**Kick-off: indoor patrol robot with a camera tower**

Security integrators are asking us for a small mobile robot platform with a camera tower. Each integrator fits it to one customer's building, adds its own equipment on top, and sends it round corridors and halls at night.

Plan for 20 a year at a middle price: cost matters, but so does service on site. We are a small robot builder working mainly in cut plate and machined parts. This volume can't pay for steel moulds or press tools, and every robot is assembled by hand.

**Targets**

- At most 850 mm long, 700 mm wide and 1,100 mm high, and 85 kg without payload. It turns round in a 1.2 m corridor.
- Carries 50 kg, placed centrally, with its centre of mass up to 200 mm above the mounting surface. That surface is flat, can be drilled, offers at least 400 mm across by 350 mm along, and lies no higher than 450 mm.
- Drives at 1.5 m/s. Fully laden, it climbs a 1 in 12 ramp, stands on it without power, and crosses 10 mm door sills.
- Patrols for 4 hours on a charge. The integrators already own 24 V chargers.
- One technician changes the batteries from above, lifting no more than 15 kg at a time.
- The camera looks out from at least 800 mm above the floor. It pans ±170° at 100°/s and tilts from −30° to +90° at 90°/s, safe from dust and hands.
- The control room can hear and speak to people near the robot, and learns of movement around it while it is parked.
- It stops for people and for glass doors ahead. Emergency stops can be reached from either side. A stop cuts the drive but leaves the computer running.
- A 200 N shove on the top of the tower or on an emergency stop does no damage.
- Indoor use, 5 to 35 °C.

The designer's answer:

## What 120 kg asks of the wheels

I budget 70 kg for the robot, so it weighs 120 kg laden. I estimate the empty robot's centre of mass at 147 mm behind the drive axle and 231 mm up.

- **Ramp:** 120 × 9.81 × 0.083 = 98 N, plus about 29 N of rolling drag. On two wheels of 132 mm radius that is 127 × 0.132 / 2 = 8.4 Nm each.
- **Sill:** the driven wheels carry about 920 N. A 10 mm edge gives a lever of √(132² − 122²) = 50 mm, so each wheel needs 23 Nm from rest.
- **Speed:** 1.5 m/s is 109 rpm.

## Three wheels, with the weight behind the axle

| Choice | Alternative | Why it loses |
|---|---|---|
| Two driven wheels near the front, one caster at the tail | Driven wheels amidships, casters at both ends | Without suspension, a sill can leave the robot standing on its casters with the driven wheels unloaded |
| Wheel on its own two bearings | Wheel on the gear's 14 mm shaft | 460 N × 88 mm = 40 Nm, or 150 MPa; 450 MPa at three times the load |
| Two lead batteries, 26.4 kg | Lithium, about 18 kg lighter | With the payload over the axle, the caster lifts at 1.8 m/s² while the brakes give 1.9 |
| Tower over the tail | Tower over the axle | It would stand in the scanner's view and take the payload's place |
| Formed skin on a plate chassis | Folded metal body | Rounded edges and wheel arches would need welding and grinding |

Nothing supports the robot ahead of the axle, so braking decides its balance. With a central payload 200 mm up, the caster lifts at 9.81 × (70 × 147 + 50 × 60) / (70 × 231 + 50 × 588) = 2.9 m/s². With the payload over the axle the limit falls to 2.2. The parking brakes give 0.5 × 25 × 2 / 0.132 = 190 N, or 1.6 m/s². The controller is held to 1.5 m/s²; going down the ramp, gravity adds 0.8.

## Two drives in line across 344 mm

The side plates stand 344 mm apart. Gear, motor, brake and encoder take 66 + 66 + 22 + 13 = 167 mm a side, leaving 10 mm between the encoders.

A 40 mm bore in each 10 mm side plate centres the gear from inside and the bearing housing from outside. The housing holds two 6204 bearings at 24 mm centres. The tyre's middle is 23 mm beyond the outer one, which carries 460 × 47 / 24 = 900 N. The 20 mm shaft sees 460 × 23 = 10.6 Nm, or 13 MPa; a side force of 230 N at the tread adds 230 × 132 = 30 Nm, or 39 MPa. The gear's shaft slides into a socket and carries the torque.

| Axis | Needs | Has |
|---|---|---|
| Wheel | 8.4 Nm on the ramp, 23 Nm at a sill | 0.48 Nm × 25 × 0.94 = 11 Nm rated, 25 Nm peak |
| Pan | About 0.01 Nm to turn 0.4 kg up to speed in 0.1 s | 15 mNm × 8 × 0.9 = 0.1 Nm |
| Tilt | 0.02 Nm for a 0.2 kg head 10 mm out of balance | 15 mNm × 5 × 0.9 = 0.068 Nm, rated 0.065 Nm |

## A slot for the scanner under the payload

The safety scanner needs a clear view ahead, and the payload needs a low, broad surface. The load plate therefore stands on five 48 mm posts above the hatch. All five lie behind the scanner's 270° field, and a 12 mm frame carries the plate forward over it.

Glass may escape a laser, so five ultrasonic sensors look ahead, three of them tilted about 36° upward, and one looks out from each rear taper.

## The tail and the tower

A folded 10 mm steel bridge carries the caster behind the side plates. Two pillars tie it to the deck beside the tower.

The tower is a 10 mm front plate and a rear spine between foot and cap. Its plastic skin braces this frame and lets radio through. A 200 N push at the cap puts 200 × 509 / 167 = 610 N up one upright and down the other. Each side of the skin passes half of this through four pins, 76 N a pin.

The stop buttons sit on steel brackets bolted to the side plates, so the skin takes no blow. At the end of the side plate a bracket sees 200 N × 30 mm / (44 × 3² / 6) = 91 MPa.

The camera turns inside a clear acrylic cylinder. Posts running in grooves of the toothed wheels stop both axes 1° past their ranges.

## Making twenty a year

| Pieces | Material | Process and what it asks |
|---|---|---|
| Floor, side plates, deck, hatch, load plate and frame, tower plates | Aluminium 6061-T6, 4 to 12 mm | Laser; small holes and threads in jigs, and a milled groove in the tower cap |
| Cross walls, trays, battery strap, scanner bracket | Aluminium 5052-H32, 2 to 4 mm | Laser; all but the flat electronics tray are folded |
| Caster bridge; stop brackets | Steel S355; S235 | Laser, fold, zinc; 20 mm inside radius on the 10 mm bridge |
| Body and tower skins | ABS, 3 and 2.5 mm | Vacuum forming, routing; 1.2° draft and rounded edges |
| Wheel shafts, hubs, spacers, end washers | Steel C45 | Turning |
| Bearing housings, posts, pillars | Aluminium 6061-T6 | Turning |
| Camera yoke, cheeks and head; pan mount | PA12 | Printing |
| Toothed wheels; pinions | Aluminium 6061-T6; brass | Turning, hobbing |
| Cylinder, lid, ring | Acrylic | Sawn tube and laser-cut discs, cemented |

Motors, gears, brakes, encoders, amplifiers, computer, scanner, caster, pneumatic wheels, speakers and camera block are bought. Nothing here needs steel moulds or press tools.

## Power, stops and moving wires

Two 12 V, 40 Ah batteries in series feed a relay board through a 30 A fuse. Two stop channels cut the amplifiers' supplies and the brakes' current; the computer has its own branch. A button at the rear releases the brakes for pushing.

The drive looms run in braid outside the side plates, past the batteries. Camera wires pass through the 10 mm bore of the pan spindle, with free length below it for the twist. The camera block's own wires go on through a hollow tilt trunnion.

## Building it and getting back in

The chassis is screwed together with its drives and electronics. Then come the skin, caster, wheels, batteries, deck, hatch, tower and load plate.

Seven load-plate screws and six hatch screws open the way to batteries, fuses, amplifiers and scanner. Wheels and bearing units come off from outside.

## Verdicts

- **Size:** met; 736 × 605 × 988 mm, and 791 mm long when the caster trails out behind the tail. The rollers and second scanner asked for below must fit into the 59 mm of length and 95 mm of width that are left.
- **Mass:** to be weighed; the 70 kg budget leaves 15 kg in hand.
- **Turning:** met; the tail sweeps a circle of about 1.06 m. The trailing caster reaches 585 mm behind the axle as a turn begins, which makes 1.17 m at worst.
- **Payload surface:** met; 397 mm long where it is 400 mm wide, and 388 mm high.
- **50 kg payload:** met for a central load: braking down the ramp takes 2.3 of 2.9 m/s², and the hatch under the posts sees 490 × 354 / 4 / (200 × 8² / 6) = 20 of 240 MPa. With a load over the axle, braking down the ramp comes to 1.5 + 0.8 = 2.3 m/s², past the limit of 2.2; for such a load the controller must be set to 1.2, which makes 2.0, if weighing confirms the centre of mass. A load more than 60 mm ahead of the axle lifts the caster under the parking brakes even on the level.
- **Speed:** met at 24 V; the motor turns at 2,710 of its 3,000 rpm. Nearly flat batteries give 21 V, or at most 2,625 rpm at rated torque; the speed on the level then has to be worked out from the motor's curve.
- **Ramp:** met; 8.4 of 11 Nm to climb, 98 of 190 N to hold.
- **Sills:** to be tested; 23 of 25 Nm leaves little spare.
- **4 hours:** to be tested. Some 670 usable Wh at about 130 W gives 5 hours.
- **24 V charging:** met for lead-battery chargers of up to 6 A. Larger ones can blow the 7.5 A fuse, so we must ask the integrators what theirs give. A plug for the keyed socket at the rear must come with each robot, to be fitted to the charger's lead; it isn't in the parts list yet.
- **Battery change:** missed with heavy equipment fitted. Each battery weighs 13.2 kg and has a handle, but the load plate and what stands on it must come off first. Equipment must go on in units of at most 15 kg that unscrew from above; can the integrators accept that?
- **Camera:** height met at 896 mm; ranges and speeds met by calculation. The cylinder keeps out hands. The vented tower would let dust into the cylinder through the cap's 8 mm hole for reaching the cheek screws, and into the yoke round the wires in the pan spindle. A rubber plug, pushed in from below, closes the hole flush. Soft silicone sealant fills the spindle's lower end round the wires and turns with it. Dust is still to be tested.
- **Sound and movement sensing:** movement is missed at the rear; at the front and sides all is fitted, and its range is to be tested. No motion detector faces the rear, so one more must go into the tower's back, and the tower board must be given another input for it.
- **People and glass:** missed for someone lying on the floor, otherwise to be tested. The scanner looks out about 350 mm up, and nothing senses at foot level, so low objects are missed. A second safety scanner, low in the nose and wired to the stop channels, must cover this before release; its height has to be worked out, and it adds cost.
- **Emergency stops:** met for reach from either side, with one on each rear taper, and the computer stays on; missed for height. They sit 260 mm up, and ISO 13850 advises 0.6 to 1.7 m. They must move up to the tower's sides, onto brackets that take the shove.
- **200 N shove:** the stop bracket meets it, at 91 MPa against a yield of 235, but the button's maker must confirm the button itself; the tower misses it. A forward push of 70 × 9.81 × 147 / 838 = 120 N at the cap already lifts the empty robot's caster, and an estimated 140 N sideways lifts a wheel, so a steady 200 N tips the robot over. That is the price of three wheels and a tall tower, but a falling robot can hurt someone. Before release, anti-tip rollers must put every edge of its footing at least 200 × 838 / (70 × 9.81) = 244 mm from the centre of mass, plus an allowance for the lean before they touch and the speed gained by then, and must also catch it when a load sits too far forward. They must clear sills and both ends of the ramp, and stay inside the turning circle where they stand out past the tapered tail. The model below has none of the changes these verdicts ask for. The tower's own strength is to be tested.
- **5 °C:** to be tested; lead batteries then give some 15% less, enough for about 4.4 hours.
- **35 °C:** to be tested with the 60 mm fan.
- **Price:** not costed; the parts list has to be priced first.

One electrical weakness remains: a bus wire shorted to the battery rail during charging can destroy its surge clamp. Clamps with a stand-off voltage above the charging voltage must replace the present ones before release.

design.py (build123d, millimetres) builds the pieces and their assembly, and ends with product, the parts list, where each made piece names the folder of its shop programs. Its other words: bodies: what moves as one, the first standing still; joins: how the copies of a body hold; joints: a tree, each at 0 in the pose drawn; couples: gears, screws, belts and cables; rolls: how it runs on the floor; order: each copy with the way it comes from, and how far; show: about six seconds of the product at work; along: threaded on before the wire is fixed; carries: the load of its use; yearly: how many are made in a year; spec: the ratings, loads, sizes and flows of such a product; drives: what moves each axis; tools: tool points with their payload; harnesses: wires and cables with their ends, holds and runs, cut to length. Part 1 of 4:

FILE: design.py
"""Differential-drive patrol platform with a load plate and a pan-tilt camera tower.

The origin is on the floor under the middle of the drive axle. The robot faces -x, and its left side is -y.
"""
from functools import cache
from math import acos, atan2, cos, degrees, pi, radians, sin, tan

from build123d import *


LEFT, RIGHT = -1, 1
SIDES = (LEFT, RIGHT)
ON_BASE = (Align.CENTER, Align.CENTER, Align.MIN)
HANGING = (Align.CENTER, Align.CENTER, Align.MAX)


def mirrored(*points):
    """Each (x, y) on the left and on the right."""
    return [(x, side * y) for x, y in points for side in SIDES]


def corners(length, width, centre=(0, 0)):
    return [(centre[0] + a * length / 2, centre[1] + b * width / 2) for a in SIDES for b in SIDES]


def polar(radius, angle):
    return radius * cos(radians(angle)), radius * sin(radians(angle))


def bolt_circle(diameter, count, first=0):
    return [polar(diameter / 2, first + 360 * k / count) for k in range(count)]


# Metric screws, by their thread
PITCH = {2: 0.4, 2.5: 0.45, 3: 0.5, 4: 0.7, 5: 0.8, 6: 1, 8: 1.25}
TAP_DRILL = {2: 1.6, 2.5: 2.05, 3: 2.5, 4: 3.3, 5: 4.2, 6: 5, 8: 6.8}
CLEARANCE = {2: 2.4, 2.5: 2.9, 3: 3.4, 4: 4.5, 5: 5.5, 6: 6.6, 8: 9}
SINK_RATIO = 2.24  # ISO 10642 head to thread
CLINCH = {3: (4.2, 6.3, 1.5), 4: (5.4, 7.9, 2), 5: (6.4, 8.7, 2), 6: (8.7, 11, 4)}  # shank, body, height
PLASTIC_SCREW, PLASTIC_PILOT = 2.2, 1.7
LEAD_IN, PRESS = 0.5, 0.01  # a press fit's interference in metal; large seats take twice, nylon three times as much

# Axes
AXLE_Z, TRACK = 132, 520
CASTER_X, CASTER_TRAIL, CASTER_D = 460, 45, 160
PAN_X, CAP_Z, TILT_H = 393, 838, 58
PAN_RANGE, TILT_RANGE = (-170, 170), (-30, 90)

# Deck
FRONT_X, REAR_X, HALF_W, CORNER = -182, 523, 275, 68
TAPER_X, TAPER = 192, 32
DECK_Z, DECK_T, DECK_R = 321, 5, 10
RIM_Z = DECK_Z - DECK_T
SCANNER_X, SCANNER_HOLE = -35, 98
GROMMET_X, GROMMET_HOLE = 350, 50
HATCH = [(-95, -140), (-55, -186), (214, -186), (247, -165), (247, -98), (297, -98)]  # over drives, batteries, computer and fuses
HATCH_T, HATCH_GAP = 8, 0.6
HATCH_TOP = RIM_Z + HATCH_T
PILLARS = mirrored((448, 90))
CLEAT_SIZE, CLEAT_INSET, TAPER_CLEATS, FLANK_CLEAT_X = (80, 12, 6), 4.8, (130, 328), 140  # behind the shell's rim

# Keypad and display, along and in from the left taper
PANEL, PANEL_IN = Pos(TAPER_X, -HALF_W) * Rot(0, 0, TAPER), 41
KEYPAD, KEYPAD_SIZE, KEY_PITCH = PANEL * Pos(116, PANEL_IN), (117, 44, 9), 23
KEYPAD_HOLES = [(-49, 0), (49, 0)]
KEYPAD_SOCKET, KEYPAD_WAY = (32, 10), 18
DISPLAY, DISPLAY_WINDOW = PANEL * Pos(233, PANEL_IN), (75, 26)
DISPLAY_BOARD, DISPLAY_HOLES, DISPLAY_BEZEL = (98, 60), corners(93, 55), (97, 40, 9.5)  # lit 2004 character module
DISPLAY_STANDOFF = 15

# Body shell
SHELL_T, SHELL_R, OVERHANG = 3, 9, 1
RIM_GAP = 1.2  # keeps the formed rim clear of the deck
DRAFT = 1.2  # of the formed walls
BELLY_Z, BELLY_Y, FLANK_Z = 72, 210, 198
CHIN_X, CHIN_Z = -132, 168
STEP_X, STEP_R, TAIL_Z = (300, 370), 20, 196  # the underside rises over the caster
ARCH_R, ARCH_FLARE, WELL_Y, WELL_R, WELL_HOLE = 149, 45, 205, 8, 91
WEDGE_PITCH, WEDGE_Z = 141, 252
SONAR_Y, SONAR_Z, SONAR_ALONG, SONAR_HOLE = 72, 271, 238, 18.5
BUTTON_HOLE = 22.5  # IEC 60947-5-1 panel hole
STOP_ALONG, STOP_Z, STOP_WAY = 180, 260, 32
STOP_INSET, STOP_BRACKET_W, STOP_BRACKET_T, STOP_BRACKET_X = 7, 44, 3, 275  # the bracket behind the shell that takes the blow
STOP_SCREWS = [(STOP_BRACKET_X + 8, STOP_Z + side * 14) for side in SIDES]
REAR_PANEL_Y, REAR_PANEL_Z = 40, 270  # charging socket, brake release and key switch
FAN_Y, FAN_UP, FAN_WAY = 85, 78, 50  # the fan in the step blows in onto the computer
FAN_SIZE, FAN_THROAT, FAN_HOLES, FAN_GUARD_T = (60, 60, 25), 57, corners(50, 50), 4
WELL_VENTS, WELL_VENT_D = [(x, z) for x in range(-45, 46, 18) for z in (222, 240)], 10  # the air leaves behind the tyres
BELLY_SCREWS = mirrored((-80, 120), (272, 130))
ARCH_SCREWS = mirrored((0, 222))

# Sensor wedge
WEDGE_W, WEDGE_H, WEDGE_OUT, WEDGE_TIP, WEDGE_LAND, WEDGE_R, WEDGE_EDGE = 56, 45, 28, 11, 2.5, 3, 1.2
WEDGE_SCREW_Y, WEDGE_SCREW_UP, WEDGE_THREAD = 19, 16, 9
WEDGE_SEAT, WEDGE_SEAT_DEPTH, WEDGE_WAY, WEDGE_WAY_DEPTH = 20, 7, 9, 13

# Load plate and posts
LOAD_Z, LOAD_T, LOAD_R = 388, 4, 2
LOAD_FRONT, LOAD_CORNER, LOAD_TAPER_X = (-174, 203), (-123, 264), 179
NOSE_SCREW, CORNER_SCREW, MIDDLE_POST, REAR_POST = (-139, 78), (-105, 217), (131, 111), (262, 0)
FRONT_POST = (45, 55)  # like the others, behind the scanner's 270 degree field
FRONT_POSTS, THROUGH_POSTS, BEARER_THREADS = mirrored(FRONT_POST), [REAR_POST, *mirrored(MIDDLE_POST)], mirrored(NOSE_SCREW, CORNER_SCREW)
POSTS, LOAD_SCREWS = [*THROUGH_POSTS, *FRONT_POSTS], [*THROUGH_POSTS, *BEARER_THREADS]
BEARER_W, BEARER_T, BEARER_R = 20, 12, 6  # the bars of the frame that carries the plate out over the scanner
BEARERS = [[NOSE_SCREW, FRONT_POST, REAR_POST],
           [(NOSE_SCREW[0], 0), NOSE_SCREW, CORNER_SCREW, (MIDDLE_POST[0], CORNER_SCREW[1]), (MIDDLE_POST[0], 0)]]
BEARER_Z = LOAD_Z - LOAD_T - BEARER_T
POST_D, POST_L, POST_THREAD = 20, BEARER_Z - HATCH_TOP, 14
PILLAR_D = 16

# Chassis, all of it
FLOOR_Z, FLOOR_T, FLOOR_X, FLOOR_HALF_W = BELLY_Z + SHELL_T, 5, (-125, 292), 188
BAY_Z = FLOOR_Z + FLOOR_T
SIDE_Y, SIDE_T, SIDE_X, SIDE_HEEL_Z = 172, 10, (-125, 312), 118
SIDE_MID = SIDE_Y + SIDE_T / 2
SIDE_WINDOWS = [((0, 240), 130, 70), ((155, 170), 150, 110)]
LOOM_NOTCH_X, LOOM_NOTCH = 261, (30, 32)  # the looms pass the batteries outside the side plates, from this notch to the front window
FLOOR_SCREW_X, TOP_SCREW_X, EDGE_THREAD = (-105, -55, 60, 160, 275), (-40, 70, 180), 14
FRONT_WALL_X, REAR_WALL_X, WALL_T, WALL_BEND, WALL_FLANGE, WALL_HOLE = -128, 250, 3, 4, 28, 18
WALL_SCREW_Z, WALL_TAB_Y, FRONT_NOTCH_Z, WALL_FLANGE_TOP = (105, 190, 266), 108, 253, 282
FRONT_TAB_HOLE, REAR_TAB_HOLE, REAR_NOTCH_Z, NOTCH_R = 156, 122, 230, 10
BRIDGE_Z, BRIDGE_T, BRIDGE_BEND, BRIDGE_X, BRIDGE_TAIL, BRIDGE_EAR = TAIL_Z + SHELL_T, 10, 20, (282, 510), 58, 115
BRIDGE_SCREWS = [(297, 254), (297, 302)]
PILLAR_LAND = 10
CASTER_PLATE, CASTER_PLATE_T, CASTER_HOLES = (85, 105), 3, corners(60, 80)  # EN 12532 top plate
DECK_SCREWS = [*mirrored((FRONT_WALL_X + WALL_HOLE, FRONT_TAB_HOLE), (REAR_WALL_X + WALL_HOLE, REAR_TAB_HOLE)),
               *ARCH_SCREWS, *PILLARS]
HATCH_SCREWS = mirrored(*[(x, SIDE_MID) for x in TOP_SCREW_X])
ARCH_TOP = AXLE_Z + ARCH_R + SHELL_T
BRIDGE_TOP = BRIDGE_Z + BRIDGE_T

# Batteries, all of it
BATTERY_SIZE, BATTERY_X, BATTERY_GAP, POLE = (197, 165, 170), 141, 3, (80, 58)
HANDLE_WELL, HANDLE = (110, 64, 24), (16, 6)  # sunk in the lid
TRAY_T, TRAY_BEND, TRAY_LIP, TRAY_PLAY, MAT_T = 2, 2, 20, 1.5, 3  # takes blocks that are 2 over size
END_FLARE, SIDE_FLARE = 15, 5  # the lips lean out, and lead the blocks in
TRAY_SCREWS = corners(140, 200)
BATTERY_Z = BAY_Z + TRAY_T + MAT_T
BATTERY_TOP = BATTERY_Z + BATTERY_SIZE[2]
STRAP_W, STRAP_T, STRAP_EAR, STRAP_SLOT_UP, STRAP_SCREW_PITCH, PAD_T, PAD_SQUEEZE = 44, 4, 36, 24, 24, MAT_T, 0.2
STRAP_Z = BATTERY_TOP + PAD_T - PAD_SQUEEZE
FUSE_Y, FUSE_FOOT, FUSE_HOLES, FUSE_STUDS = -48, 4, [(0, -32), (0, 32)], (-15, 15)

# Electronics; places on a cross wall are (y, z)
BOARD_T, STANDOFF_L = 1.6, 10
AMPLIFIER_SIZE, AMPLIFIER_Y, AMPLIFIER_Z, AMPLIFIER_HOLES = (64, 100, 30), 110, 204, [(-38, 0), (38, 0)]
SONAR_BOARD_SIZE, SONAR_BOARD_Z, SONAR_BOARD_HOLES = (130, 56), 218, corners(120, 46)
SCANNER_SIZE, SCANNER_Z, SCANNER_HOLES = (105, 102, 152), 227, corners(60, 73)
SHELF_W, SHELF_DROP, SHELF_REACH, SHELF_SCREWS = 96, 60, 135, corners(70, 24, (0, 193))
COMPUTER_SIZE, COMPUTER_Z, COMPUTER_HOLES = (170, 105, 40), 145, corners(75, 75)  # VESA 75
COMPUTER_PORTS = {"power": (72, 7.4, 7.4), "scanner": (-70, 12.8, 6.2), "video": (20, 13, 5.5), "radio": (45, 13, 5.5)}  # place, length, width
RELAY_BOARD_SIZE, RELAY_BOARD_X, RELAY_BOARD_HOLES = (130, 180), 371, [*corners(120, 170), *mirrored((-10, 30)), (-43, 0)]
DRIVE_SOCKETS, SOCKET_PEGS = mirrored((22, 34)), mirrored((-6.03, 6.17))  # Mega-Fit headers
CARRIER_SIZE, CARRIER_SCREWS = (134, 210), corners(80, 196)

# Drive; Y values are distances from the centre plane
GEAR_RATIO, GEAR_D, GEAR_L, GEAR_SPIGOT, GEAR_SHAFT, GEAR_SHAFT_L, GEAR_KEY = 25, 60, 66, 40, 14, 27, 5
GEAR_HOLES, MOTOR_HOLES = bolt_circle(52, 4, 45), bolt_circle(70, 4, 45)  # 60 mm gear and motor flanges
MOTOR_D, MOTOR_L, MOTOR_SHAFT, MOTOR_FLANGE_T, MOTOR_SPIGOT = 57, 66, 8, 6, 50
BRAKE_D, BRAKE_L, BRAKE_HOLES = 52, 22, bolt_circle(43, 3, 60)
ENCODER_D, ENCODER_L, ENCODER_HOLES = 32, 13, bolt_circle(25, 2, 90)
MOTOR_Y = SIDE_Y - GEAR_L
BRAKE_Y = MOTOR_Y - MOTOR_L
ENCODER_Y = BRAKE_Y - BRAKE_L
WHEEL_BEARING, BEARING_GAP = (20, 47, 14), 10  # 6204
HOUSING_Y = SIDE_Y + SIDE_T
HOUSING_FLANGE, HOUSING_FLANGE_T, HOUSING_D, HOUSING_L, HOUSING_SPIGOT_L, HOUSING_BORE = 88, 22, 58, 67, 5, 31
HOUSING_SEAT, HOUSING_RELIEF, HOUSING_HOLES = 24, 41, bolt_circle(72, 4)
HOUSING_COUNTERBORE, HEAD_POCKET = (11, 7), (10, 6)
CIRCLIP_GROOVE, CIRCLIP_T, CIRCLIP_SLOT = 49.5, 1.75, 1.85  # DIN 472 for a 47 bore
BEARING_Y = [HOUSING_Y + HOUSING_SEAT + k * (WHEEL_BEARING[2] + BEARING_GAP) for k in (0, 1)]
HUB_Y = BEARING_Y[1] + WHEEL_BEARING[2]
SHAFT_D, SHAFT_L, SOCKET_D, SOCKET_L, SOCKET_DEPTH, SOCKET_SLOT, SHAFT_THREAD = 20, 71, 28, 29, 24, 23, 19
SHAFT_SEAT, SHAFT_END = SHAFT_D + PRESS, SHAFT_D - 0.02  # ground: k6 under the bearings, g6 under the hub
KEY_W, KEY_L, KEY_AT, KEY_DEPTH, KEYWAY_TO = 6, 20, 55, 3.5, 12.8  # DIN 6885 A
HUB_NOSE, HUB_NOSE_L, HUB_FLANGE, HUB_FLANGE_T, HUB_BOSS, HUB_L = 28, 6, 84, 8, 36, 34
END_WASHER_D, END_WASHER_T = 32, 3
TYRE_D, TYRE_W, TYRE_RIB, LUGS = 2 * AXLE_Z, 85, 2.5, 54
TREAD = [(26.5, 41.5), (17, 38.5), (9, 33), (4, 25), (1, 12), (0, 0)]  # below the crown, from the middle
RIM_SEAT, RIM_D, RIM_W, RIM_T, RIM_HOLES = 102, 116, 60, 2, bolt_circle(66, 4)  # 4 inch rim

# Tower; places on its front are (y, z)
TOWER_X, TOWER_HALF_W, TOWER_REAR, TOWER_CORNER, TOWER_PLATE = 303, 85, 483, 27, 8
FRONT_T = 10
TOWER_BACK = TOWER_X + FRONT_T
TOWER_Z = (DECK_Z + TOWER_PLATE, CAP_Z - TOWER_PLATE)
SKIN_T, SKIN_R, SKIN_GAP = 2.5, 6, 0.3
FACET_X, FACET_Z, FACET_TURN, FACET_HALF_H, FACET_SPREAD, FACET_BLEND = 328, 584, 10, 68, 19, 59
SPEAKER_ALONG, SPEAKER_D, SPEAKER_CUTOUT, SPEAKER_HOLES = 75, 146, 116, corners(92, 92)
MICROPHONES, MICROPHONE_D = [(side * 43, 736) for side in SIDES], 21
RADAR_AT, RADAR_SIZE, RADAR_HOLES = (42, 658), (49, 60), [(0, -36), (0, 36)]
DETECTOR_FRONT, DETECTOR_SIDE, DETECTOR_HOLE = (-43, 658), (380, 735), 12.5
SPINE_W, SPINE_T, SPINE_SCREW_Z, SPINE_END_Y = 40, 10, (360, 510, 660, 800), 12
RAIL_SIZE, RAIL_PINS, RAIL_HOLE, RAIL_GAP = (10, 480, 12), (-222, -74, 74, 222), 5.6, 0.8  # inside the shell's front edges
PIN_D, PIN_L, PIN_DEPTH, PIN_DRILL, PIN_POINT = 5, 16, 7, 4.8, 1.4
SPINE_X = TOWER_REAR - SKIN_T - SPINE_T / 2
FRONT_EDGE_Y, FRAME_SCREW, FRAME_THREAD = (-65, 0, 65), 4, 10
FRAME_SCREWS = [*[(TOWER_X + FRONT_T / 2, y) for y in FRONT_EDGE_Y], *mirrored((SPINE_X, SPINE_END_Y))]
TOWER_SCREWS, FOOT_WINDOW = mirrored((352, 62), (456, 55)), 62
BLIND_THREAD = 6  # in the back of the tower's front
TOWER_BOARD_SIZE, TOWER_BOARD_Z, TOWER_BOARD_HOLES, BOARD_SPACER = (130, 90), 455, corners(120, 80), 6
BOX_SIZE, BOX_X, BOX_Y, BOX_HOLES = (46, 40, 26), 416, 24, [(-28, 0), (28, 0)]  # digitiser and radio
TOWER_VENTS, TOWER_VENT_D = [(side * y, z) for side in SIDES for y in (29, 41, 53) for z in (802, 816)], 8  # let charging gas out
CYLINDER_D, CYLINDER_WALL, CYLINDER_H, LID_T = 150, 5, 146, 4
RING_BORE, RING_T, RING_PLAY, INSERT_D, CYLINDER_HOLES = 124, 4, 0.3, 4, bolt_circle(134, 6)  # the cylinder's foot, sunk in the cap
CHEEK_WAY, CHEEK_WAY_D = (0, -52), 8  # each cheek screw can be panned over this hole in the cap; a plug closes it

# Camera, from the pan axis on top of the cap
YOKE_R, YOKE_TOP, YOKE_SHOULDER, YOKE_LIFT, YOKE_WALL = 61, 88, 42, 1, 1.8
YOKE_SLOT, UPRIGHT_T, YOKE_TOE, YOKE_SILL = 32, 4, (-40, 10), 4.6
CHEEK_Y, CHEEK_BALL, CHEEK_BALL_Y = YOKE_SLOT + UPRIGHT_T, 30, 27
APRON, HOOD_R, HOOD_ANGLE = [(-63, 5), (-31, 7), (-10, 13)], 42, -34
CHEEK_SCREWS, CHEEK_SINK, CHEEK_BOSS, WIRE_WAY, WIRE_WAY_Z = [(-24, 45), (28, 45)], 2, 6, 8, 9
HEAD_ROWS = [(-50, 54, 54, 26.5), (-32, 60, 61, 26), (-5, 61, 62, 20), (20, 60, 60, 20), (31, 50, 48, 20), (36, 28, 26, 12)]  # x, width, height, corner
LENS_D = 40
BLOCK_SIZE, BLOCK_X, BLOCK_SCREW_X = (48, 39, 44), -4, (-20, 15)  # zoom camera block
HEAD_BOSS_Y, HEAD_SCREW_Y = 24.5, 26.5
HEAD_RELIEF_D, HEAD_RELIEF_Y = 21, 30.2  # clears the tilt bearing's flange

# Camera drives, all of it
MODULE, PINION_TEETH, PAN_TEETH, TILT_TEETH, BACKLASH = 0.5, 18, 144, 90, 0.06
WHEEL_GAP, WHEEL_FACE, WHEEL_HUB_L, INDEX_HOLE, INDEX_IN = 2, 3, 7, 2, 4
STOP_POST, STOP_POST_H, STOP_IN, STOP_GROOVE, STOP_GROOVE_DEPTH, OVERRUN = 3, 3.3, 8.5, 4, 1.8, 1  # the stops lie OVERRUN degrees past the range
PAN_HUB, TILT_HUB, PINION_FACE, SET_SCREW_L = 27, 22, 4.5, 6
STEPPER_D, STEPPER_L, STEPPER_SHAFT, STEPPER_LIFT, STEPPER_EAR_T, STEPPER_HOLES = 28, 12.5, 3, 7, 0.8, [(0, -17), (0, 17)]
STEPPER_POST, BARRIER_ANGLE, BARRIER_SCREW, TILT_LEAN = 5.6, -80, 13, 10
PAN_BEARING, TILT_BEARING, TILT_BEARING_FLANGE = (15, 24, 5), (10, 15, 4), (16.5, 0.8)  # 6802, F6700
TILT_SEAT = TILT_BEARING[1] - 3 * PRESS
PAN_BORE, PAN_FLANGE, PAN_FLANGE_T, PAN_BODY, PAN_TOP, PAN_BOTTOM, PAN_RIB = 36, 52, 4, 32, -5, -20, 22
PAN_HOLES, MOUNT_T = bolt_circle(44, 3, 90), 4
SPINDLE_FLANGE, SPINDLE_FLANGE_T, SPINDLE_COLLAR, SPINDLE_BORE, SPINDLE_HOLES = 32, 2.5, 17.5, 10, corners(17.4, 17.4)
SPINDLE_BOSS, SLIP, FLAT = 8, 0.02, 0.8  # spindle and trunnions slide into bearings and wheels; a flat clocks each wheel
SPINDLE_END = PAN_BOTTOM - WHEEL_GAP - WHEEL_FACE - WHEEL_HUB_L
TRUNNION_FLANGE, TRUNNION_FLANGE_T, TRUNNION_COLLAR, TRUNNION_BORE, TRUNNION_HOLES = 23, 2, 11.4, 7.8, bolt_circle(17, 2, 90)
TRUNNION_COLLAR_L = YOKE_SLOT - TILT_BEARING_FLANGE[1] - HEAD_BOSS_Y
CABLE_TRUNNION_L = CHEEK_Y - HEAD_BOSS_Y
DRIVE_TRUNNION_L = CABLE_TRUNNION_L + WHEEL_GAP + WHEEL_FACE + WHEEL_HUB_L


# ---------------------------------------------------------------- shared features

def both_sides(half):
    """The closed outline of which half is the left side."""
    return [*half, *[(x, -y) for x, y in reversed(half)]]


def facing(point, direction, x_dir=None):
    """A place whose z axis points along direction."""
    return Plane(point, x_dir=x_dir, z_dir=direction).location


def spots(points, z=0, frame=Location()):
    return [frame * Pos(x, y, z) for x, y in points]


def from_below(places):
    return [place * Rot(180, 0, 0) for place in places]


def drilled(places, diameter, depth):
    with Locations(*places):
        Hole(diameter / 2, depth)


def pilot_depth(thread, depth):
    return depth + 2 * PITCH[thread]


def tapped(places, thread, depth):
    """Blind tapped holes."""
    with Locations(*places):
        Cylinder(thread / 2, depth, align=HANGING, mode=Mode.SUBTRACT)
        Cylinder(TAP_DRILL[thread] / 2, pilot_depth(thread, depth), align=HANGING, mode=Mode.SUBTRACT)


def countersunk(places, thread, depth):
    with Locations(*places):
        CounterSinkHole(CLEARANCE[thread] / 2, SINK_RATIO * thread / 2, depth, 90)


def rod(diameter, start, end, mode=Mode.ADD):
    """A cylinder on the z axis."""
    with Locations((0, 0, start)):
        Cylinder(diameter / 2, end - start, align=ON_BASE, mode=mode)


def slab(length, width, radius, start, end, mode=Mode.ADD):
    """A box with rounded upright edges, about the z axis."""
    with BuildSketch(Plane.XY.offset(start)) as outline:
        RectangleRounded(length, width, radius)
    extrude(outline.sketch, amount=end - start, mode=mode)


def turned(outside, inside):
    """A revolved body between two profiles of (diameter, z), both with z rising."""
    with BuildSketch(Plane.XZ) as half:
        Polygon(*[(d / 2, z) for d, z in [*outside, *reversed(inside)]], align=None)
    revolve(half.sketch, Axis.Z)


def plain_bore(diameter, start, end, lead=LEAD_IN):
    return [(diameter + 2 * lead, start), (diameter, start + lead), (diameter, end - lead), (diameter + 2 * lead, end)]


def plain_round(diameter, start, end, lead=LEAD_IN):
    return [(diameter - 2 * lead, start), (diameter, start + lead), (diameter, end - lead), (diameter - 2 * lead, end)]


def flange(start, end, height, thickness, radius, angle=90):
    """A flange bent up from the edge start to end of a sheet on z = 0, which lies to the edge's left."""
    along, outer = Vector(end) - Vector(start), radius + thickness
    bend = [Pos(0, outer) * Rot(0, 0, angle * part) for part in (0, 0.5, 1)]
    with BuildSketch(Plane(start, x_dir=(along.Y, -along.X, 0), z_dir=-along)) as section:
        with BuildLine():
            inside, outside = (ThreePointArc(*[(place * Pos(0, -r)).position for place in bend]) for r in (radius, outer))
            Line(inside @ 0, outside @ 0)
            Polyline(inside @ 1, *[(bend[-1] * Pos(height - outer, -r)).position for r in (radius, outer)], outside @ 1)
        make_face()
    extrude(section.sketch, amount=along.length, dir=along.normalized())


def socket(place, length, width, proud=3, depth=6):
    """A connector's shroud with its mouth at place."""
    with Locations(place):
        Box(length + 1.6, width + 1.6, proud + 0.5, align=HANGING)
        Box(length, width, depth, align=HANGING, mode=Mode.SUBTRACT)


# ---------------------------------------------------------------- frames

def deck_edge(point, azimuth):
    """A point of the deck's lower edge: x along it, y up, z outward."""
    return facing((*point, RIM_Z), polar(1, azimuth), polar(1, azimuth + 90))


def shell_wall(edge):
    """The body shell's outside under that edge, with y up from the floor."""
    return edge * Pos(0, 0, -OVERHANG) * Rot(DRAFT, 0, 0) * Pos(0, -RIM_Z)


FRONT_EDGE, REAR_EDGE = deck_edge((FRONT_X, 0), 180), deck_edge((REAR_X, 0), 0)
TAPER_EDGE = {side: deck_edge((TAPER_X, side * HALF_W), side * (90 - TAPER)) for side in SIDES}
FRONT_FACE, REAR_FACE = shell_wall(FRONT_EDGE), shell_wall(REAR_EDGE)
TAPER_FACE = {side: shell_wall(edge) for side, edge in TAPER_EDGE.items()}
WEDGE_SEATS = spots([(k * WEDGE_PITCH, WEDGE_Z) for k in (1, 0, -1)], frame=FRONT_FACE)
SONAR_SEATS = [*[FRONT_FACE * Pos(-side * SONAR_Y, SONAR_Z) for side in SIDES],
               *[TAPER_FACE[side] * Pos(-side * SONAR_ALONG, SONAR_Z) for side in SIDES]]
STOP_SEATS = [TAPER_EDGE[side] * Pos(-side * STOP_ALONG, STOP_Z - RIM_Z, -STOP_INSET) for side in SIDES]
CHARGE_SEAT, RELEASE_SEAT, KEY_SEAT = REAR_SEATS = spots([(k * REAR_PANEL_Y, REAR_PANEL_Z) for k in (-1, 0, 1)], frame=REAR_FACE)
STEP_SLOPE = degrees(atan2(TAIL_Z - BELLY_Z, STEP_X[1] - STEP_X[0]))
FAN_SEAT = Pos(STEP_X[0], FAN_Y, BELLY_Z) * Rot(0, 180 - STEP_SLOPE, 0) * Pos(-FAN_UP, 0)
WELL_VENT_HOLES = [facing((x, side * (WELL_Y + (z - AXLE_Z) * tan(radians(DRAFT))), z), (0, side, 0)) for side in SIDES for x, z in WELL_VENTS]

# A wedge is drawn with x out of the wall, y up and z across.
WEDGE_SLOPE = Vector(WEDGE_LAND - WEDGE_OUT, WEDGE_H - WEDGE_TIP)
WEDGE_FACE = facing(Vector(WEDGE_OUT, WEDGE_TIP) + WEDGE_SLOPE / 2, (WEDGE_SLOPE.Y, -WEDGE_SLOPE.X, 0), (0, 0, 1))
WEDGE_WAY_UP = (WEDGE_FACE * Pos(0, 0, -WEDGE_SEAT_DEPTH)).position.Y
WEDGE_WAY_AT = facing((0, WEDGE_WAY_UP, 0), (-1, 0, 0))
WEDGE_THREADS = [facing((0, WEDGE_SCREW_UP, side * WEDGE_SCREW_Y), (-1, 0, 0)) for side in SIDES]
WEDGE_SCREW_HOLES = [seat * Pos(side * WEDGE_SCREW_Y, WEDGE_SCREW_UP) for seat in WEDGE_SEATS for side in SIDES]
WEDGE_LEAD_HOLES = [seat * Pos(0, WEDGE_WAY_UP) for seat in WEDGE_SEATS]
SHELL_SCREW_HOLES = from_below([*spots(BELLY_SCREWS, BELLY_Z), *spots(ARCH_SCREWS, ARCH_TOP - SHELL_T)])

FRONT_WALL, REAR_WALL, TOWER_FRONT = (Plane.YZ.offset(x).location for x in (FRONT_WALL_X, REAR_WALL_X, TOWER_X))
AXLES = [facing((0, 0, AXLE_Z), (0, side, 0), (0, 0, 1)) for side in SIDES]


def tower_side(side, x, z, turn):
    """The tower's outside at x and z, on a face turned in by turn: x rearward, z outward."""
    y = TOWER_HALF_W - (x - TOWER_BACK) * tan(radians(DRAFT))
    return facing((x, side * y, z), polar(1, side * (90 - turn)), polar(1, -side * turn))


FACETS = [tower_side(side, FACET_X, FACET_Z, FACET_TURN) for side in SIDES]
SPEAKER_SEATS = [facet * Pos(SPEAKER_ALONG, 0) for facet in FACETS]
SPEAKER_SCREW_HOLES = [place for seat in SPEAKER_SEATS for place in spots(SPEAKER_HOLES, frame=seat)]
SIDE_DETECTORS = [tower_side(side, *DETECTOR_SIDE, DRAFT) for side in SIDES]
RAILS = [tower_side(side, TOWER_BACK + RAIL_GAP + RAIL_SIZE[0] / 2, sum(TOWER_Z) / 2, DRAFT) * Pos(0, 0, -SKIN_T - RAIL_SIZE[2] / 2) for side in SIDES]
SKIN_SCREW_HOLES = [facing((TOWER_REAR, 0, z), (1, 0, 0)) for z in SPINE_SCREW_Z]

# A gear stage stands on the plate that carries it: z along the wheel's axis, x toward the stepper.
CAMERA = Pos(PAN_X, 0, CAP_Z)
PAN_STAGE = facing((0, 0, PAN_BOTTOM), (0, 0, -1), (0, 1, 0))
TILT_STAGE = facing((0, CHEEK_Y, TILT_H), (0, 1, 0), (sin(radians(TILT_LEAN)), 0, -cos(radians(TILT_LEAN))))
TILT_AXES = [facing((0, 0, TILT_H), (0, side, 0), (1, 0, 0)) for side in SIDES]


def stepper_seat(teeth):
    return Pos(MODULE * (teeth + PINION_TEETH) / 2, 0, STEPPER_LIFT)


def stop_post(teeth):
    return Rot(0, 0, BARRIER_ANGLE) * Pos(MODULE * teeth / 2 - STOP_IN, 0)


def barrier_seat(teeth):
    return Rot(0, 0, BARRIER_ANGLE) * Pos(MODULE * teeth / 2 - INDEX_IN, 0)


# ---------------------------------------------------------------- body

def deck_outline():
    rear_half = HALF_W - (REAR_X - TAPER_X) * tan(radians(TAPER))
    return both_sides([(FRONT_X, CORNER - HALF_W), (FRONT_X + CORNER, -HALF_W), (TAPER_X, -HALF_W), (REAR_X, -rear_half)])


@cache
def body_form(wall, top):
    """The body's shape up to top, less wall all round: a faceted core, grown by the edge radius."""
    spare = 30
    high = RIM_Z + 2 * spare
    nose_x, nose_z = 2 * (FRONT_X + OVERHANG) - CHIN_X, 2 * CHIN_Z - BELLY_Z
    flank_y, flank_z = 2 * (HALF_W - OVERHANG) - BELLY_Y, 2 * FLANK_Z - BELLY_Z
    with BuildPart() as well:
        with BuildSketch(Plane.XZ):
            with Locations((0, AXLE_Z)):
                Circle(ARCH_R + SHELL_R)
                Rectangle(ARCH_R + SHELL_R, TYRE_D, rotation=2 * DRAFT, align=(Align.MIN, Align.MAX))
                Rectangle(ARCH_R + SHELL_R, TYRE_D, rotation=-ARCH_FLARE, align=Align.MAX)
        extrude(amount=HALF_W + spare)
        split(bisect_by=Plane((0, SHELL_R - WELL_Y, AXLE_Z), z_dir=(0, -cos(radians(DRAFT)), -sin(radians(DRAFT)))))
        fillet(well.faces().sort_by(Axis.Y)[-1].edges().filter_by(lambda edge: edge.bounding_box().max.Z > BELLY_Z), SHELL_R + WELL_R)
        mirror(about=Plane.XZ)
    with BuildPart() as form:
        with BuildSketch(Plane.XY.offset(RIM_Z + spare)):
            Polygon(*deck_outline(), align=None)
            offset(amount=-OVERHANG - SHELL_R, kind=Kind.INTERSECTION)
        extrude(amount=-RIM_Z)
        draft(form.faces().filter_by(Plane.XY, reverse=True), Plane.XY.offset(RIM_Z), -DRAFT)
        with BuildSketch(Plane.XZ) as profile:
            Polygon((nose_x, nose_z), (CHIN_X, BELLY_Z), (STEP_X[0], BELLY_Z), (STEP_X[1], TAIL_Z),
                    (REAR_X + spare, TAIL_Z), (REAR_X + spare, high), (nose_x, high), align=None)
            offset(amount=-SHELL_R, kind=Kind.INTERSECTION)
            fillet(profile.vertices().sort_by_distance((STEP_X[1], TAIL_Z))[0], SHELL_R + STEP_R)
        extrude(amount=HALF_W, both=True, mode=Mode.INTERSECT)
        with BuildSketch(Plane.YZ):
            Polygon((-flank_y, high), (-flank_y, flank_z), (-BELLY_Y, BELLY_Z), (BELLY_Y, BELLY_Z), (flank_y, flank_z), (flank_y, high), align=None)
            offset(amount=-SHELL_R, kind=Kind.INTERSECTION)
        extrude(amount=REAR_X, both=True, mode=Mode.INTERSECT)
        add(well.part, mode=Mode.SUBTRACT)
        offset(amount=SHELL_R - wall, kind=Kind.ARC)
        split(bisect_by=Plane.XY.offset(top), keep=Keep.BOTTOM)
    return form.part


CASTER_WINDOW = (CASTER_PLATE[0] + 4, CASTER_PLATE[1] + 4, 10)


def make_body_shell():
    with BuildPart() as shell:
        add(body_form(0, RIM_Z - RIM_GAP))
        add(body_form(SHELL_T, RIM_Z + SHELL_T), mode=Mode.SUBTRACT)
        drilled([axle * Pos(0, 0, WELL_Y) for axle in AXLES], WELL_HOLE, 2 * SHELL_T)
        with BuildSketch(Plane.XY.offset(TAIL_Z)):
            with Locations((CASTER_X, 0)):
                RectangleRounded(*CASTER_WINDOW)
        extrude(amount=SHELL_T, mode=Mode.SUBTRACT)
        for places, diameter in shell_holes():
            drilled(places, diameter, 2 * SHELL_T)
        drilled(STOP_SEATS, STOP_WAY, STOP_INSET)
        drilled([FAN_SEAT], FAN_WAY, 2 * SHELL_T)
    return shell.part


def shell_holes():
    return [(WEDGE_SCREW_HOLES, CLEARANCE[4]), (WEDGE_LEAD_HOLES, WEDGE_WAY), (SONAR_SEATS, SONAR_HOLE),
            (REAR_SEATS, BUTTON_HOLE), (SHELL_SCREW_HOLES, CLEARANCE[5]), (spots(FAN_HOLES, frame=FAN_SEAT), CLEARANCE[4]), (WELL_VENT_HOLES, WELL_VENT_D)]


def wedge_profile():
    with BuildSketch() as profile:
        Polygon((0, 0), (WEDGE_LAND, 0), (WEDGE_OUT, WEDGE_TIP), (WEDGE_LAND, WEDGE_H), (0, WEDGE_H), align=None)
        fillet(profile.vertices().sort_by(Axis.X)[-1], WEDGE_R)
    return profile.sketch


def make_sensor_wedge():
    with BuildPart() as wedge:
        extrude(wedge_profile(), amount=WEDGE_W / 2, both=True)
        chamfer(wedge.edges().filter_by(Plane.XY).filter_by(lambda edge: edge.center().X > 0.1), WEDGE_EDGE)
        drilled([WEDGE_FACE], WEDGE_SEAT, WEDGE_SEAT_DEPTH)
        drilled([WEDGE_WAY_AT], WEDGE_WAY, WEDGE_WAY_DEPTH)
        tapped(WEDGE_THREADS, 4, WEDGE_THREAD)
    return wedge.part


def hatch_outline(gap=0):
    with BuildSketch() as outline:
        Polygon(*both_sides(HATCH), align=None)
        fillet(outline.vertices(), DECK_R)
        if gap:
            offset(amount=-gap)
    return outline.sketch


def make_hatch():
    """Spans the side plates, and carries the load's posts."""
    with BuildPart() as hatch:
        extrude(hatch_outline(HATCH_GAP), amount=HATCH_T)
        drilled([Pos(SCANNER_X, 0)], SCANNER_HOLE, HATCH_T)
        drilled(spots(POSTS), CLEARANCE[4], HATCH_T)
        countersunk(spots(HATCH_SCREWS, HATCH_T), 5, HATCH_T)
    return hatch.part


def make_rim_cleat():
    with BuildPart() as cleat:
        Box(*CLEAT_SIZE)
    return cleat.part


def make_deck():
    with BuildPart() as deck:
        with BuildSketch() as outline:
            Polygon(*deck_outline(), align=None)
            fillet(outline.vertices(), DECK_R)
            with Locations(DISPLAY):
                RectangleRounded(*DISPLAY_WINDOW, 1, mode=Mode.SUBTRACT)
            add(hatch_outline(), mode=Mode.SUBTRACT)
        extrude(amount=DECK_T)
        drilled([Pos(GROMMET_X, 0)], GROMMET_HOLE, DECK_T)
        drilled(spots([KEYPAD_SOCKET], frame=KEYPAD), KEYPAD_WAY, DECK_T)
        for places, diameter in deck_holes():
            drilled(places, diameter, DECK_T)
        countersunk(spots(DECK_SCREWS, DECK_T), 5, DECK_T)
    return deck.part


def deck_holes():
    return [(spots(KEYPAD_HOLES, DECK_T, KEYPAD), CLEARANCE[3]), (spots(DISPLAY_HOLES, DECK_T, DISPLAY), CLINCH[3][0]),
            (spots(TOWER_SCREWS, DECK_T), CLINCH[6][0])]


def make_load_plate():
    half = [LOAD_FRONT, LOAD_CORNER, (LOAD_TAPER_X, LOAD_CORNER[1]), (TOWER_X - 1, TOWER_HALF_W)]
    with BuildPart() as plate:
        with BuildSketch() as outline:
            Polygon(*both_sides([(x, -y) for x, y in half]), align=None)
            fillet(outline.vertices(), LOAD_R)
        extrude(amount=LOAD_T)
        countersunk(spots(LOAD_SCREWS, LOAD_T), 4, LOAD_T)
    return plate.part


def make_load_frame():
    with BuildPart() as frame:
        with BuildSketch() as bars:
            for line in BEARERS:
                for start, end in zip(mirrored(*line), mirrored(*line[1:])):
                    bar = Vector(end) - Vector(start)
                    with Locations(Vector(start) + bar / 2):
                        SlotCenterToCenter(bar.length, BEARER_W, rotation=degrees(atan2(bar.Y, bar.X)))
            fillet([corner for window in bars.face().inner_wires() for corner in window.vertices() if abs(corner.X - FRONT_POST[0]) > BEARER_W], BEARER_R)
        extrude(amount=BEARER_T)
        drilled(spots(THROUGH_POSTS), CLEARANCE[4], BEARER_T)
        drilled(spots(BEARER_THREADS), 4, BEARER_T)
        countersunk(spots(FRONT_POSTS, BEARER_T), 4, BEARER_T)
    return frame.part


def pillar(diameter, length, thread):
    with BuildPart() as post:
        turned(plain_round(diameter, 0, length), [(0, 0), (0, length)])
        tapped([Pos(0, 0, length), Rot(180, 0, 0)], thread, POST_THREAD)
    return post.part


def make_load_post():
    return pillar(POST_D, POST_L, 4)


def make_tail_pillar():
    return pillar(PILLAR_D, RIM_Z - BRIDGE_TOP, 5)


def make_arch_spacer():
    with BuildPart() as spacer:
        add(pillar(PILLAR_D, RIM_Z - ARCH_TOP, 5))
        Hole(TAP_DRILL[5] / 2)
    return spacer.part


# ---------------------------------------------------------------- chassis

FLOOR_SCREWS = mirrored(*[(x, SIDE_MID) for x in FLOOR_SCREW_X])
TRAY_THREADS = [(BATTERY_X + x, y) for x, y in TRAY_SCREWS]


def make_floor_plate():
    with BuildPart() as floor:
        with BuildSketch():
            with Locations((sum(FLOOR_X) / 2, 0)):
                RectangleRounded(FLOOR_X[1] - FLOOR_X[0], 2 * FLOOR_HALF_W, 5)
        extrude(amount=FLOOR_T)
        countersunk(from_below(spots(FLOOR_SCREWS)), 5, FLOOR_T)
        drilled(spots(BELLY_SCREWS), 5, FLOOR_T)
        drilled(spots(TRAY_THREADS), 4, FLOOR_T)
    return floor.part


# The side plate lies flat: its x and y are the robot's x and z.
SIDE_AXLE = Pos(0, AXLE_Z)
WALL_THREADS = [(x + WALL_HOLE, z) for x in (FRONT_WALL_X, REAR_WALL_X) for z in WALL_SCREW_Z]
STRAP_THREADS = [(BATTERY_X + side * STRAP_SCREW_PITCH / 2, STRAP_Z + STRAP_SLOT_UP) for side in SIDES]
SIDE_EDGE_THREADS = [*[facing((x, BAY_Z, SIDE_T / 2), (0, -1, 0)) for x in FLOOR_SCREW_X],
                     *[facing((x, RIM_Z, SIDE_T / 2), (0, 1, 0)) for x in TOP_SCREW_X]]


def side_plate_outline():
    front, rear = SIDE_X
    with BuildSketch() as outline:
        Polygon((front, BAY_Z), (FLOOR_X[1], BAY_Z), (rear, SIDE_HEEL_Z), (rear, RIM_Z), (front, RIM_Z), align=None)
        fillet(outline.vertices(), 2)
        for centre, length, height in SIDE_WINDOWS:
            with Locations(centre):
                RectangleRounded(length, height, 15, mode=Mode.SUBTRACT)
        with Locations((LOOM_NOTCH_X, RIM_Z)):
            RectangleRounded(LOOM_NOTCH[0], 2 * LOOM_NOTCH[1], 6, mode=Mode.SUBTRACT)
    return outline.sketch


def make_side_plate():
    with BuildPart() as plate:
        extrude(side_plate_outline(), amount=SIDE_T)
        drilled([SIDE_AXLE], GEAR_SPIGOT, SIDE_T)  # H8, centres the gear from inside and the bearing housing from outside
        drilled(spots(GEAR_HOLES, frame=SIDE_AXLE), CLEARANCE[5], SIDE_T)
        drilled(spots(HOUSING_HOLES, frame=SIDE_AXLE), 6, SIDE_T)
        drilled(spots(BRIDGE_SCREWS), 8, SIDE_T)
        drilled(spots([*WALL_THREADS, *STRAP_THREADS, *STOP_SCREWS]), 5, SIDE_T)
        tapped(SIDE_EDGE_THREADS, 5, EDGE_THREAD)
    return plate.part


def cross_wall(tab_hole, notch_z):
    """A wall between the side plates, lying flat: its x and y are the robot's y and z. Cables cross in the notch."""
    half, top = SIDE_Y - WALL_T - WALL_BEND, RIM_Z - WALL_T - WALL_BEND
    with BuildPart() as wall:
        with BuildSketch():
            with Locations((0, BAY_Z)):
                Rectangle(2 * half, top - BAY_Z, align=(Align.CENTER, Align.MIN))
            with Locations((0, RIM_Z)):
                RectangleRounded(2 * WALL_TAB_Y, 2 * (RIM_Z - notch_z), NOTCH_R, mode=Mode.SUBTRACT)
        extrude(amount=WALL_T)
        for start, end in (((half, BAY_Z), (half, WALL_FLANGE_TOP)), ((-half, WALL_FLANGE_TOP), (-half, BAY_Z)),
                           ((half, top), (WALL_TAB_Y, top)), ((-WALL_TAB_Y, top), (-half, top))):
            flange(start, end, WALL_FLANGE, WALL_T, WALL_BEND)
        drilled([facing((side * SIDE_Y, z, WALL_HOLE), (side, 0, 0)) for side in SIDES for z in WALL_SCREW_Z], CLEARANCE[5], WALL_T)
        drilled([facing((side * tab_hole, RIM_Z, WALL_HOLE), (0, 1, 0)) for side in SIDES], CLINCH[5][0], WALL_T)
    return wall.part


AMPLIFIER_SCREWS = [(side * AMPLIFIER_Y + y, AMPLIFIER_Z + z) for side in SIDES for y, z in AMPLIFIER_HOLES]
SONAR_STANDOFFS = [(y, SONAR_BOARD_Z + z) for y, z in SONAR_BOARD_HOLES]
COMPUTER_SCREWS = [(y, COMPUTER_Z + z) for y, z in COMPUTER_HOLES]


def make_front_wall():
    with BuildPart() as wall:
        add(cross_wall(FRONT_TAB_HOLE, FRONT_NOTCH_Z))
        drilled(spots([*AMPLIFIER_SCREWS, *SHELF_SCREWS]), CLINCH[4][0], WALL_T)
        drilled(spots(SONAR_STANDOFFS), CLINCH[3][0], WALL_T)
    return wall.part


def make_rear_wall():
    """The computer is screwed to it from the battery bay."""
    with BuildPart() as wall:
        add(cross_wall(REAR_TAB_HOLE, REAR_NOTCH_Z))
        drilled(spots(COMPUTER_SCREWS), CLEARANCE[4], WALL_T)
    return wall.part


CARRIER_THREADS = [(RELAY_BOARD_X + x, y) for x, y in CARRIER_SCREWS]
CASTER_THREADS = spots(CASTER_HOLES, BRIDGE_T, Pos(CASTER_X, 0))
BRIDGE_HOLES = [facing((x, side * SIDE_Y, z - BRIDGE_Z), (0, side, 0)) for side in SIDES for x, z in BRIDGE_SCREWS]


def bridge_blank():
    (front, rear), half, (pillar_x, pillar_y) = BRIDGE_X, SIDE_Y - BRIDGE_T - BRIDGE_BEND, PILLARS[0]
    with BuildPart() as blank:
        with BuildSketch() as outline:
            Polygon(*both_sides([(front, -half), (SIDE_X[1], -half), (pillar_x, pillar_y - PILLAR_LAND), (rear, -BRIDGE_TAIL)]), align=None)
            fillet(outline.vertices().group_by(Axis.X)[-1], 8)
            with Locations((front, 0)):
                RectangleRounded(40, COMPUTER_SIZE[0] + 10, 8, mode=Mode.SUBTRACT)
        extrude(amount=BRIDGE_T)
        flange((front, -half), (SIDE_X[1], -half), BRIDGE_EAR, BRIDGE_T, BRIDGE_BEND)
        flange((SIDE_X[1], half), (front, half), BRIDGE_EAR, BRIDGE_T, BRIDGE_BEND)
    return blank.part


def make_caster_bridge():
    with BuildPart() as bridge:
        add(bridge_blank())
        drilled(BRIDGE_HOLES, CLEARANCE[8], BRIDGE_T)
        drilled(CASTER_THREADS, 8, BRIDGE_T)
        countersunk(from_below(spots(PILLARS)), 5, BRIDGE_T)
        drilled(spots(CARRIER_THREADS), 4, BRIDGE_T)
    return bridge.part


# A stop bracket lies on the outside of a side plate: x rearward, z inward.
STOP_BRACKETS = [facing((0, side * (HOUSING_Y + STOP_BRACKET_T), STOP_Z), (0, -side, 0), (1, 0, 0)) for side in SIDES]


def make_stop_bracket():
    seat, half, outer = STOP_BRACKETS[0].inverse() * STOP_SEATS[0], STOP_BRACKET_W / 2, 2 * STOP_BRACKET_T
    root = seat.position.X - seat.position.Z / tan(radians(TAPER)) - outer * tan(radians(TAPER / 2))
    with BuildPart() as bracket:
        with Locations((STOP_BRACKET_X, 0)):
            Box(root - STOP_BRACKET_X, STOP_BRACKET_W, STOP_BRACKET_T, align=(Align.MIN, Align.CENTER, Align.MIN))
        flange((root, -half), (root, half), outer + 40, STOP_BRACKET_T, STOP_BRACKET_T, TAPER)
        drilled([seat], BUTTON_HOLE, STOP_BRACKET_T + 1)
        drilled(spots([(x, z - STOP_Z) for x, z in STOP_SCREWS]), CLEARANCE[5], STOP_BRACKET_T)
    return bracket.part


TRAY_FLAT = (BATTERY_SIZE[0] + 2 * (TRAY_PLAY - TRAY_BEND), 2 * BATTERY_SIZE[1] + BATTERY_GAP + 2 * (TRAY_PLAY - TRAY_BEND))

def make_battery_tray():
    x, y, relief = TRAY_FLAT[0] / 2, TRAY_FLAT[1] / 2, 2 * TRAY_T
    with BuildPart() as tray:
        with BuildSketch():
            Rectangle(*TRAY_FLAT)
            with Locations(*corners(*TRAY_FLAT)):
                RectangleRounded(2 * relief, 2 * relief, TRAY_T, mode=Mode.SUBTRACT)
        extrude(amount=TRAY_T)
        for way in SIDES:
            flange((way * x, way * (relief - y)), (way * x, way * (y - relief)), TRAY_LIP, TRAY_T, TRAY_BEND, 90 - END_FLARE)
            flange((way * (x - relief), way * y), (way * (relief - x), way * y), TRAY_LIP, TRAY_T, TRAY_BEND, 90 - SIDE_FLARE)
        drilled(spots(TRAY_SCREWS), CLEARANCE[4], TRAY_T)
    return tray.part


def make_battery_mat():
    with BuildPart() as mat:
        slab(*TRAY_FLAT, 10, 0, MAT_T)
        drilled(spots(TRAY_SCREWS), 12, MAT_T)
    return mat.part


STRAP_HALF = SIDE_Y - STRAP_T - WALL_BEND


def make_battery_strap():
    """Each end is pressed down and locked in its upright slots, so that both blocks are gripped between pad and mat."""
    with BuildPart() as strap:
        Box(STRAP_W, 2 * STRAP_HALF, STRAP_T, align=ON_BASE)
        for way in SIDES:
            flange((way * STRAP_W / 2, way * STRAP_HALF), (-way * STRAP_W / 2, way * STRAP_HALF), STRAP_EAR, STRAP_T, WALL_BEND)
        with BuildSketch(Plane.XZ):
            with Locations(*[(x - BATTERY_X, z - STRAP_Z) for x, z in STRAP_THREADS]):
                SlotCenterToCenter(4, CLEARANCE[5], rotation=90)
        extrude(amount=SIDE_Y, both=True, mode=Mode.SUBTRACT)
        drilled(spots(FUSE_HOLES, frame=Pos(0, FUSE_Y)), 4, STRAP_T)
    return strap.part


def make_strap_pad():
    with BuildPart() as pad:
        slab(STRAP_W, 2 * STRAP_HALF, 4, 0, PAD_T)
    return pad.part


def make_electronics_tray():
    with BuildPart() as tray:
        slab(*CARRIER_SIZE, 6, 0, TRAY_T)
        drilled(spots(CARRIER_SCREWS), CLEARANCE[4], TRAY_T)
        drilled(spots(RELAY_BOARD_HOLES), CLINCH[3][0], TRAY_T)
    return tray.part


def make_scanner_bracket():
    """Lies on the front wall's rear face, in that wall's x and y."""
    top = SCANNER_Z - WALL_T - WALL_BEND
    with BuildPart() as bracket:
        with Locations((0, SCANNER_Z - SHELF_DROP)):
            Box(SHELF_W, top - SCANNER_Z + SHELF_DROP, WALL_T, align=(Align.CENTER, Align.MIN, Align.MIN))
        flange((SHELF_W / 2, top), (-SHELF_W / 2, top), SHELF_REACH, WALL_T, WALL_BEND)
        drilled(spots(SHELF_SCREWS), CLEARANCE[4], WALL_T)
        drilled([facing((y, SCANNER_Z, SCANNER_X + x - FRONT_WALL_X - WALL_T), (0, 1, 0)) for x, y in SCANNER_HOLES], CLEARANCE[5], WALL_T)
    return bracket.part


# ---------------------------------------------------------------- wheel bearing unit

HOUSING_GROOVE = HUB_Y - HOUSING_Y


def housing_profiles():
    spigot, seat = GEAR_SPIGOT - 0.03, WHEEL_BEARING[1] - 2 * PRESS
    outside = [*plain_round(spigot, -HOUSING_SPIGOT_L, 0)[:2], (spigot, 0), *plain_round(HOUSING_FLANGE, 0, HOUSING_FLANGE_T),
               (HOUSING_D, HOUSING_FLANGE_T), *plain_round(HOUSING_D, 0, HOUSING_L)[2:]]
    inside = [(HOUSING_BORE, -HOUSING_SPIGOT_L), (HOUSING_BORE, HOUSING_SEAT - 2), (HOUSING_RELIEF, HOUSING_SEAT - 2),
              (HOUSING_RELIEF, HOUSING_SEAT), (seat, HOUSING_SEAT), *plain_bore(seat, 0, HOUSING_L)[2:]]
    return outside, inside


def make_bearing_housing():
    with BuildPart() as housing:
        turned(*housing_profiles())
        rod(CIRCLIP_GROOVE, HOUSING_GROOVE, HOUSING_GROOVE + CIRCLIP_SLOT, Mode.SUBTRACT)
        drilled(spots(HOUSING_HOLES, HOUSING_FLANGE_T), CLEARANCE[6], HOUSING_FLANGE_T)
        drilled(spots(HOUSING_HOLES, HOUSING_FLANGE_T), *HOUSING_COUNTERBORE)
        drilled(spots(GEAR_HOLES), *HEAD_POCKET)  # room for the heads of the gear's screws
    return housing.part


def shaft_profile():
    seats = HUB_Y - BEARING_Y[0] - LEAD_IN
    return [*plain_round(SOCKET_D, -SOCKET_L, 0), (SHAFT_SEAT, 0), (SHAFT_SEAT, seats), (SHAFT_END, seats + LEAD_IN),
            *plain_round(SHAFT_END, 0, SHAFT_L, 1)[2:]]


def make_wheel_shaft():
    with BuildPart() as shaft:
        turned(shaft_profile(), [*plain_bore(GEAR_SHAFT, -SOCKET_L, 0)[:2], (GEAR_SHAFT, SOCKET_DEPTH - SOCKET_L),
                                 (0, SOCKET_DEPTH - SOCKET_L), (0, SHAFT_L)])
        tapped([Pos(0, 0, SHAFT_L)], 8, SHAFT_THREAD)
        with BuildSketch(Plane.YZ.offset(SHAFT_D / 2 - KEY_DEPTH)):
            with Locations((0, KEY_AT)):
                SlotOverall(KEY_L, KEY_W, rotation=90)
        with BuildSketch(Plane.YZ.offset(GEAR_SHAFT / 2 - 1)):
            with Locations((0, -SOCKET_L)):
                SlotOverall(2 * SOCKET_SLOT, GEAR_KEY, rotation=90)
        extrude(amount=SOCKET_D / 2, mode=Mode.SUBTRACT)
    return shaft.part


def spacer_profiles():
    return plain_round(HUB_NOSE - 1, 0, BEARING_GAP, 0.3), plain_bore(SHAFT_D + 0.2, 0, BEARING_GAP, 0.3)


def make_bearing_spacer():
    with BuildPart() as spacer:
        turned(*spacer_profiles())
    return spacer.part


HUB_FACE = HUB_NOSE_L + HUB_FLANGE_T


def hub_profiles():
    outside = [*plain_round(HUB_NOSE, 0, HUB_L)[:2], (HUB_NOSE, HUB_NOSE_L), *plain_round(HUB_FLANGE, HUB_NOSE_L, HUB_FACE),
               (HUB_BOSS, HUB_FACE), *plain_round(HUB_BOSS, 0, HUB_L, 1)[2:]]
    return outside, plain_bore(SHAFT_D, 0, HUB_L)


def make_wheel_hub():
    with BuildPart() as hub:
        turned(*hub_profiles())
        Box(KEYWAY_TO, KEY_W, HUB_L, align=(Align.MIN, Align.CENTER, Align.MIN), mode=Mode.SUBTRACT)
        drilled(spots(RIM_HOLES, HUB_FACE), 6, HUB_FLANGE_T)
    return hub.part


def end_washer_profiles():
    return [(END_WASHER_D, 0), *plain_round(END_WASHER_D, 0, END_WASHER_T, 1)[2:]], [(CLEARANCE[8], 0), (CLEARANCE[8], END_WASHER_T)]


def make_end_washer():
    with BuildPart() as washer:
        turned(*end_washer_profiles())
    return washer.part


# ---------------------------------------------------------------- tower

def tower_outline(front, parallel=True):
    """The tower's plan; ahead of the shell its sides run parallel, or go on with the shell's draft."""
    lean, corner_x = tan(radians(DRAFT)), TOWER_REAR - TOWER_CORNER
    corner_y = TOWER_HALF_W - (corner_x - TOWER_BACK) * lean
    nose = [(front, -TOWER_HALF_W), (TOWER_BACK, -TOWER_HALF_W)] if parallel else [(front, (front - TOWER_BACK) * lean - TOWER_HALF_W)]
    return both_sides([*nose, (corner_x, -corner_y), (TOWER_REAR, TOWER_CORNER * tan(radians(TAPER)) - corner_y)])


@cache
def tower_form(wall):
    """The tower shell's shape, less wall all round, before its three open sides are trimmed."""
    spare = 40
    with BuildPart() as form:
        with BuildSketch(Plane.XY.offset(TOWER_Z[0] - spare)):
            Polygon(*tower_outline(TOWER_BACK - spare, parallel=False), align=None)
            offset(amount=-SKIN_R, kind=Kind.INTERSECTION)
        extrude(amount=TOWER_Z[1] - TOWER_Z[0] + 2 * spare)
        for facet in FACETS:
            for out in (0, spare):
                half_h = FACET_HALF_H + out * tan(radians(FACET_BLEND))
                with BuildSketch(Plane(facet).offset(out - SKIN_R)):
                    Polygon(*both_sides([(x, -half_h - x * tan(radians(FACET_SPREAD))) for x in (-10, TOWER_REAR - TOWER_X)]), align=None)
            loft(ruled=True, mode=Mode.SUBTRACT)
        offset(amount=SKIN_R - wall, kind=Kind.ARC)
    return form.part


def skin_holes():
    return [([*SPEAKER_SCREW_HOLES, *SKIN_SCREW_HOLES], CLEARANCE[4]), (SIDE_DETECTORS, DETECTOR_HOLE),
            (spots(TOWER_VENTS, frame=Plane.YZ.offset(TOWER_REAR).location), TOWER_VENT_D)]


def make_tower_shell():
    with BuildPart() as shell:
        add(tower_form(0))
        add(tower_form(SKIN_T), mode=Mode.SUBTRACT)
        with Locations((TOWER_BACK + SKIN_GAP, 0, sum(TOWER_Z) / 2)):
            Box(TOWER_REAR, 3 * TOWER_HALF_W, TOWER_Z[1] - TOWER_Z[0] - 2 * SKIN_GAP, align=(Align.MIN, Align.CENTER, Align.CENTER), mode=Mode.INTERSECT)
        drilled(SPEAKER_SEATS, SPEAKER_CUTOUT, 2 * SKIN_T)
        for places, diameter in skin_holes():
            drilled(places, diameter, 2 * SKIN_T)
    return shell.part


RAIL_HOLES = [facing((-RAIL_SIZE[0] / 2, y, 0), (-1, 0, 0)) for y in RAIL_PINS]
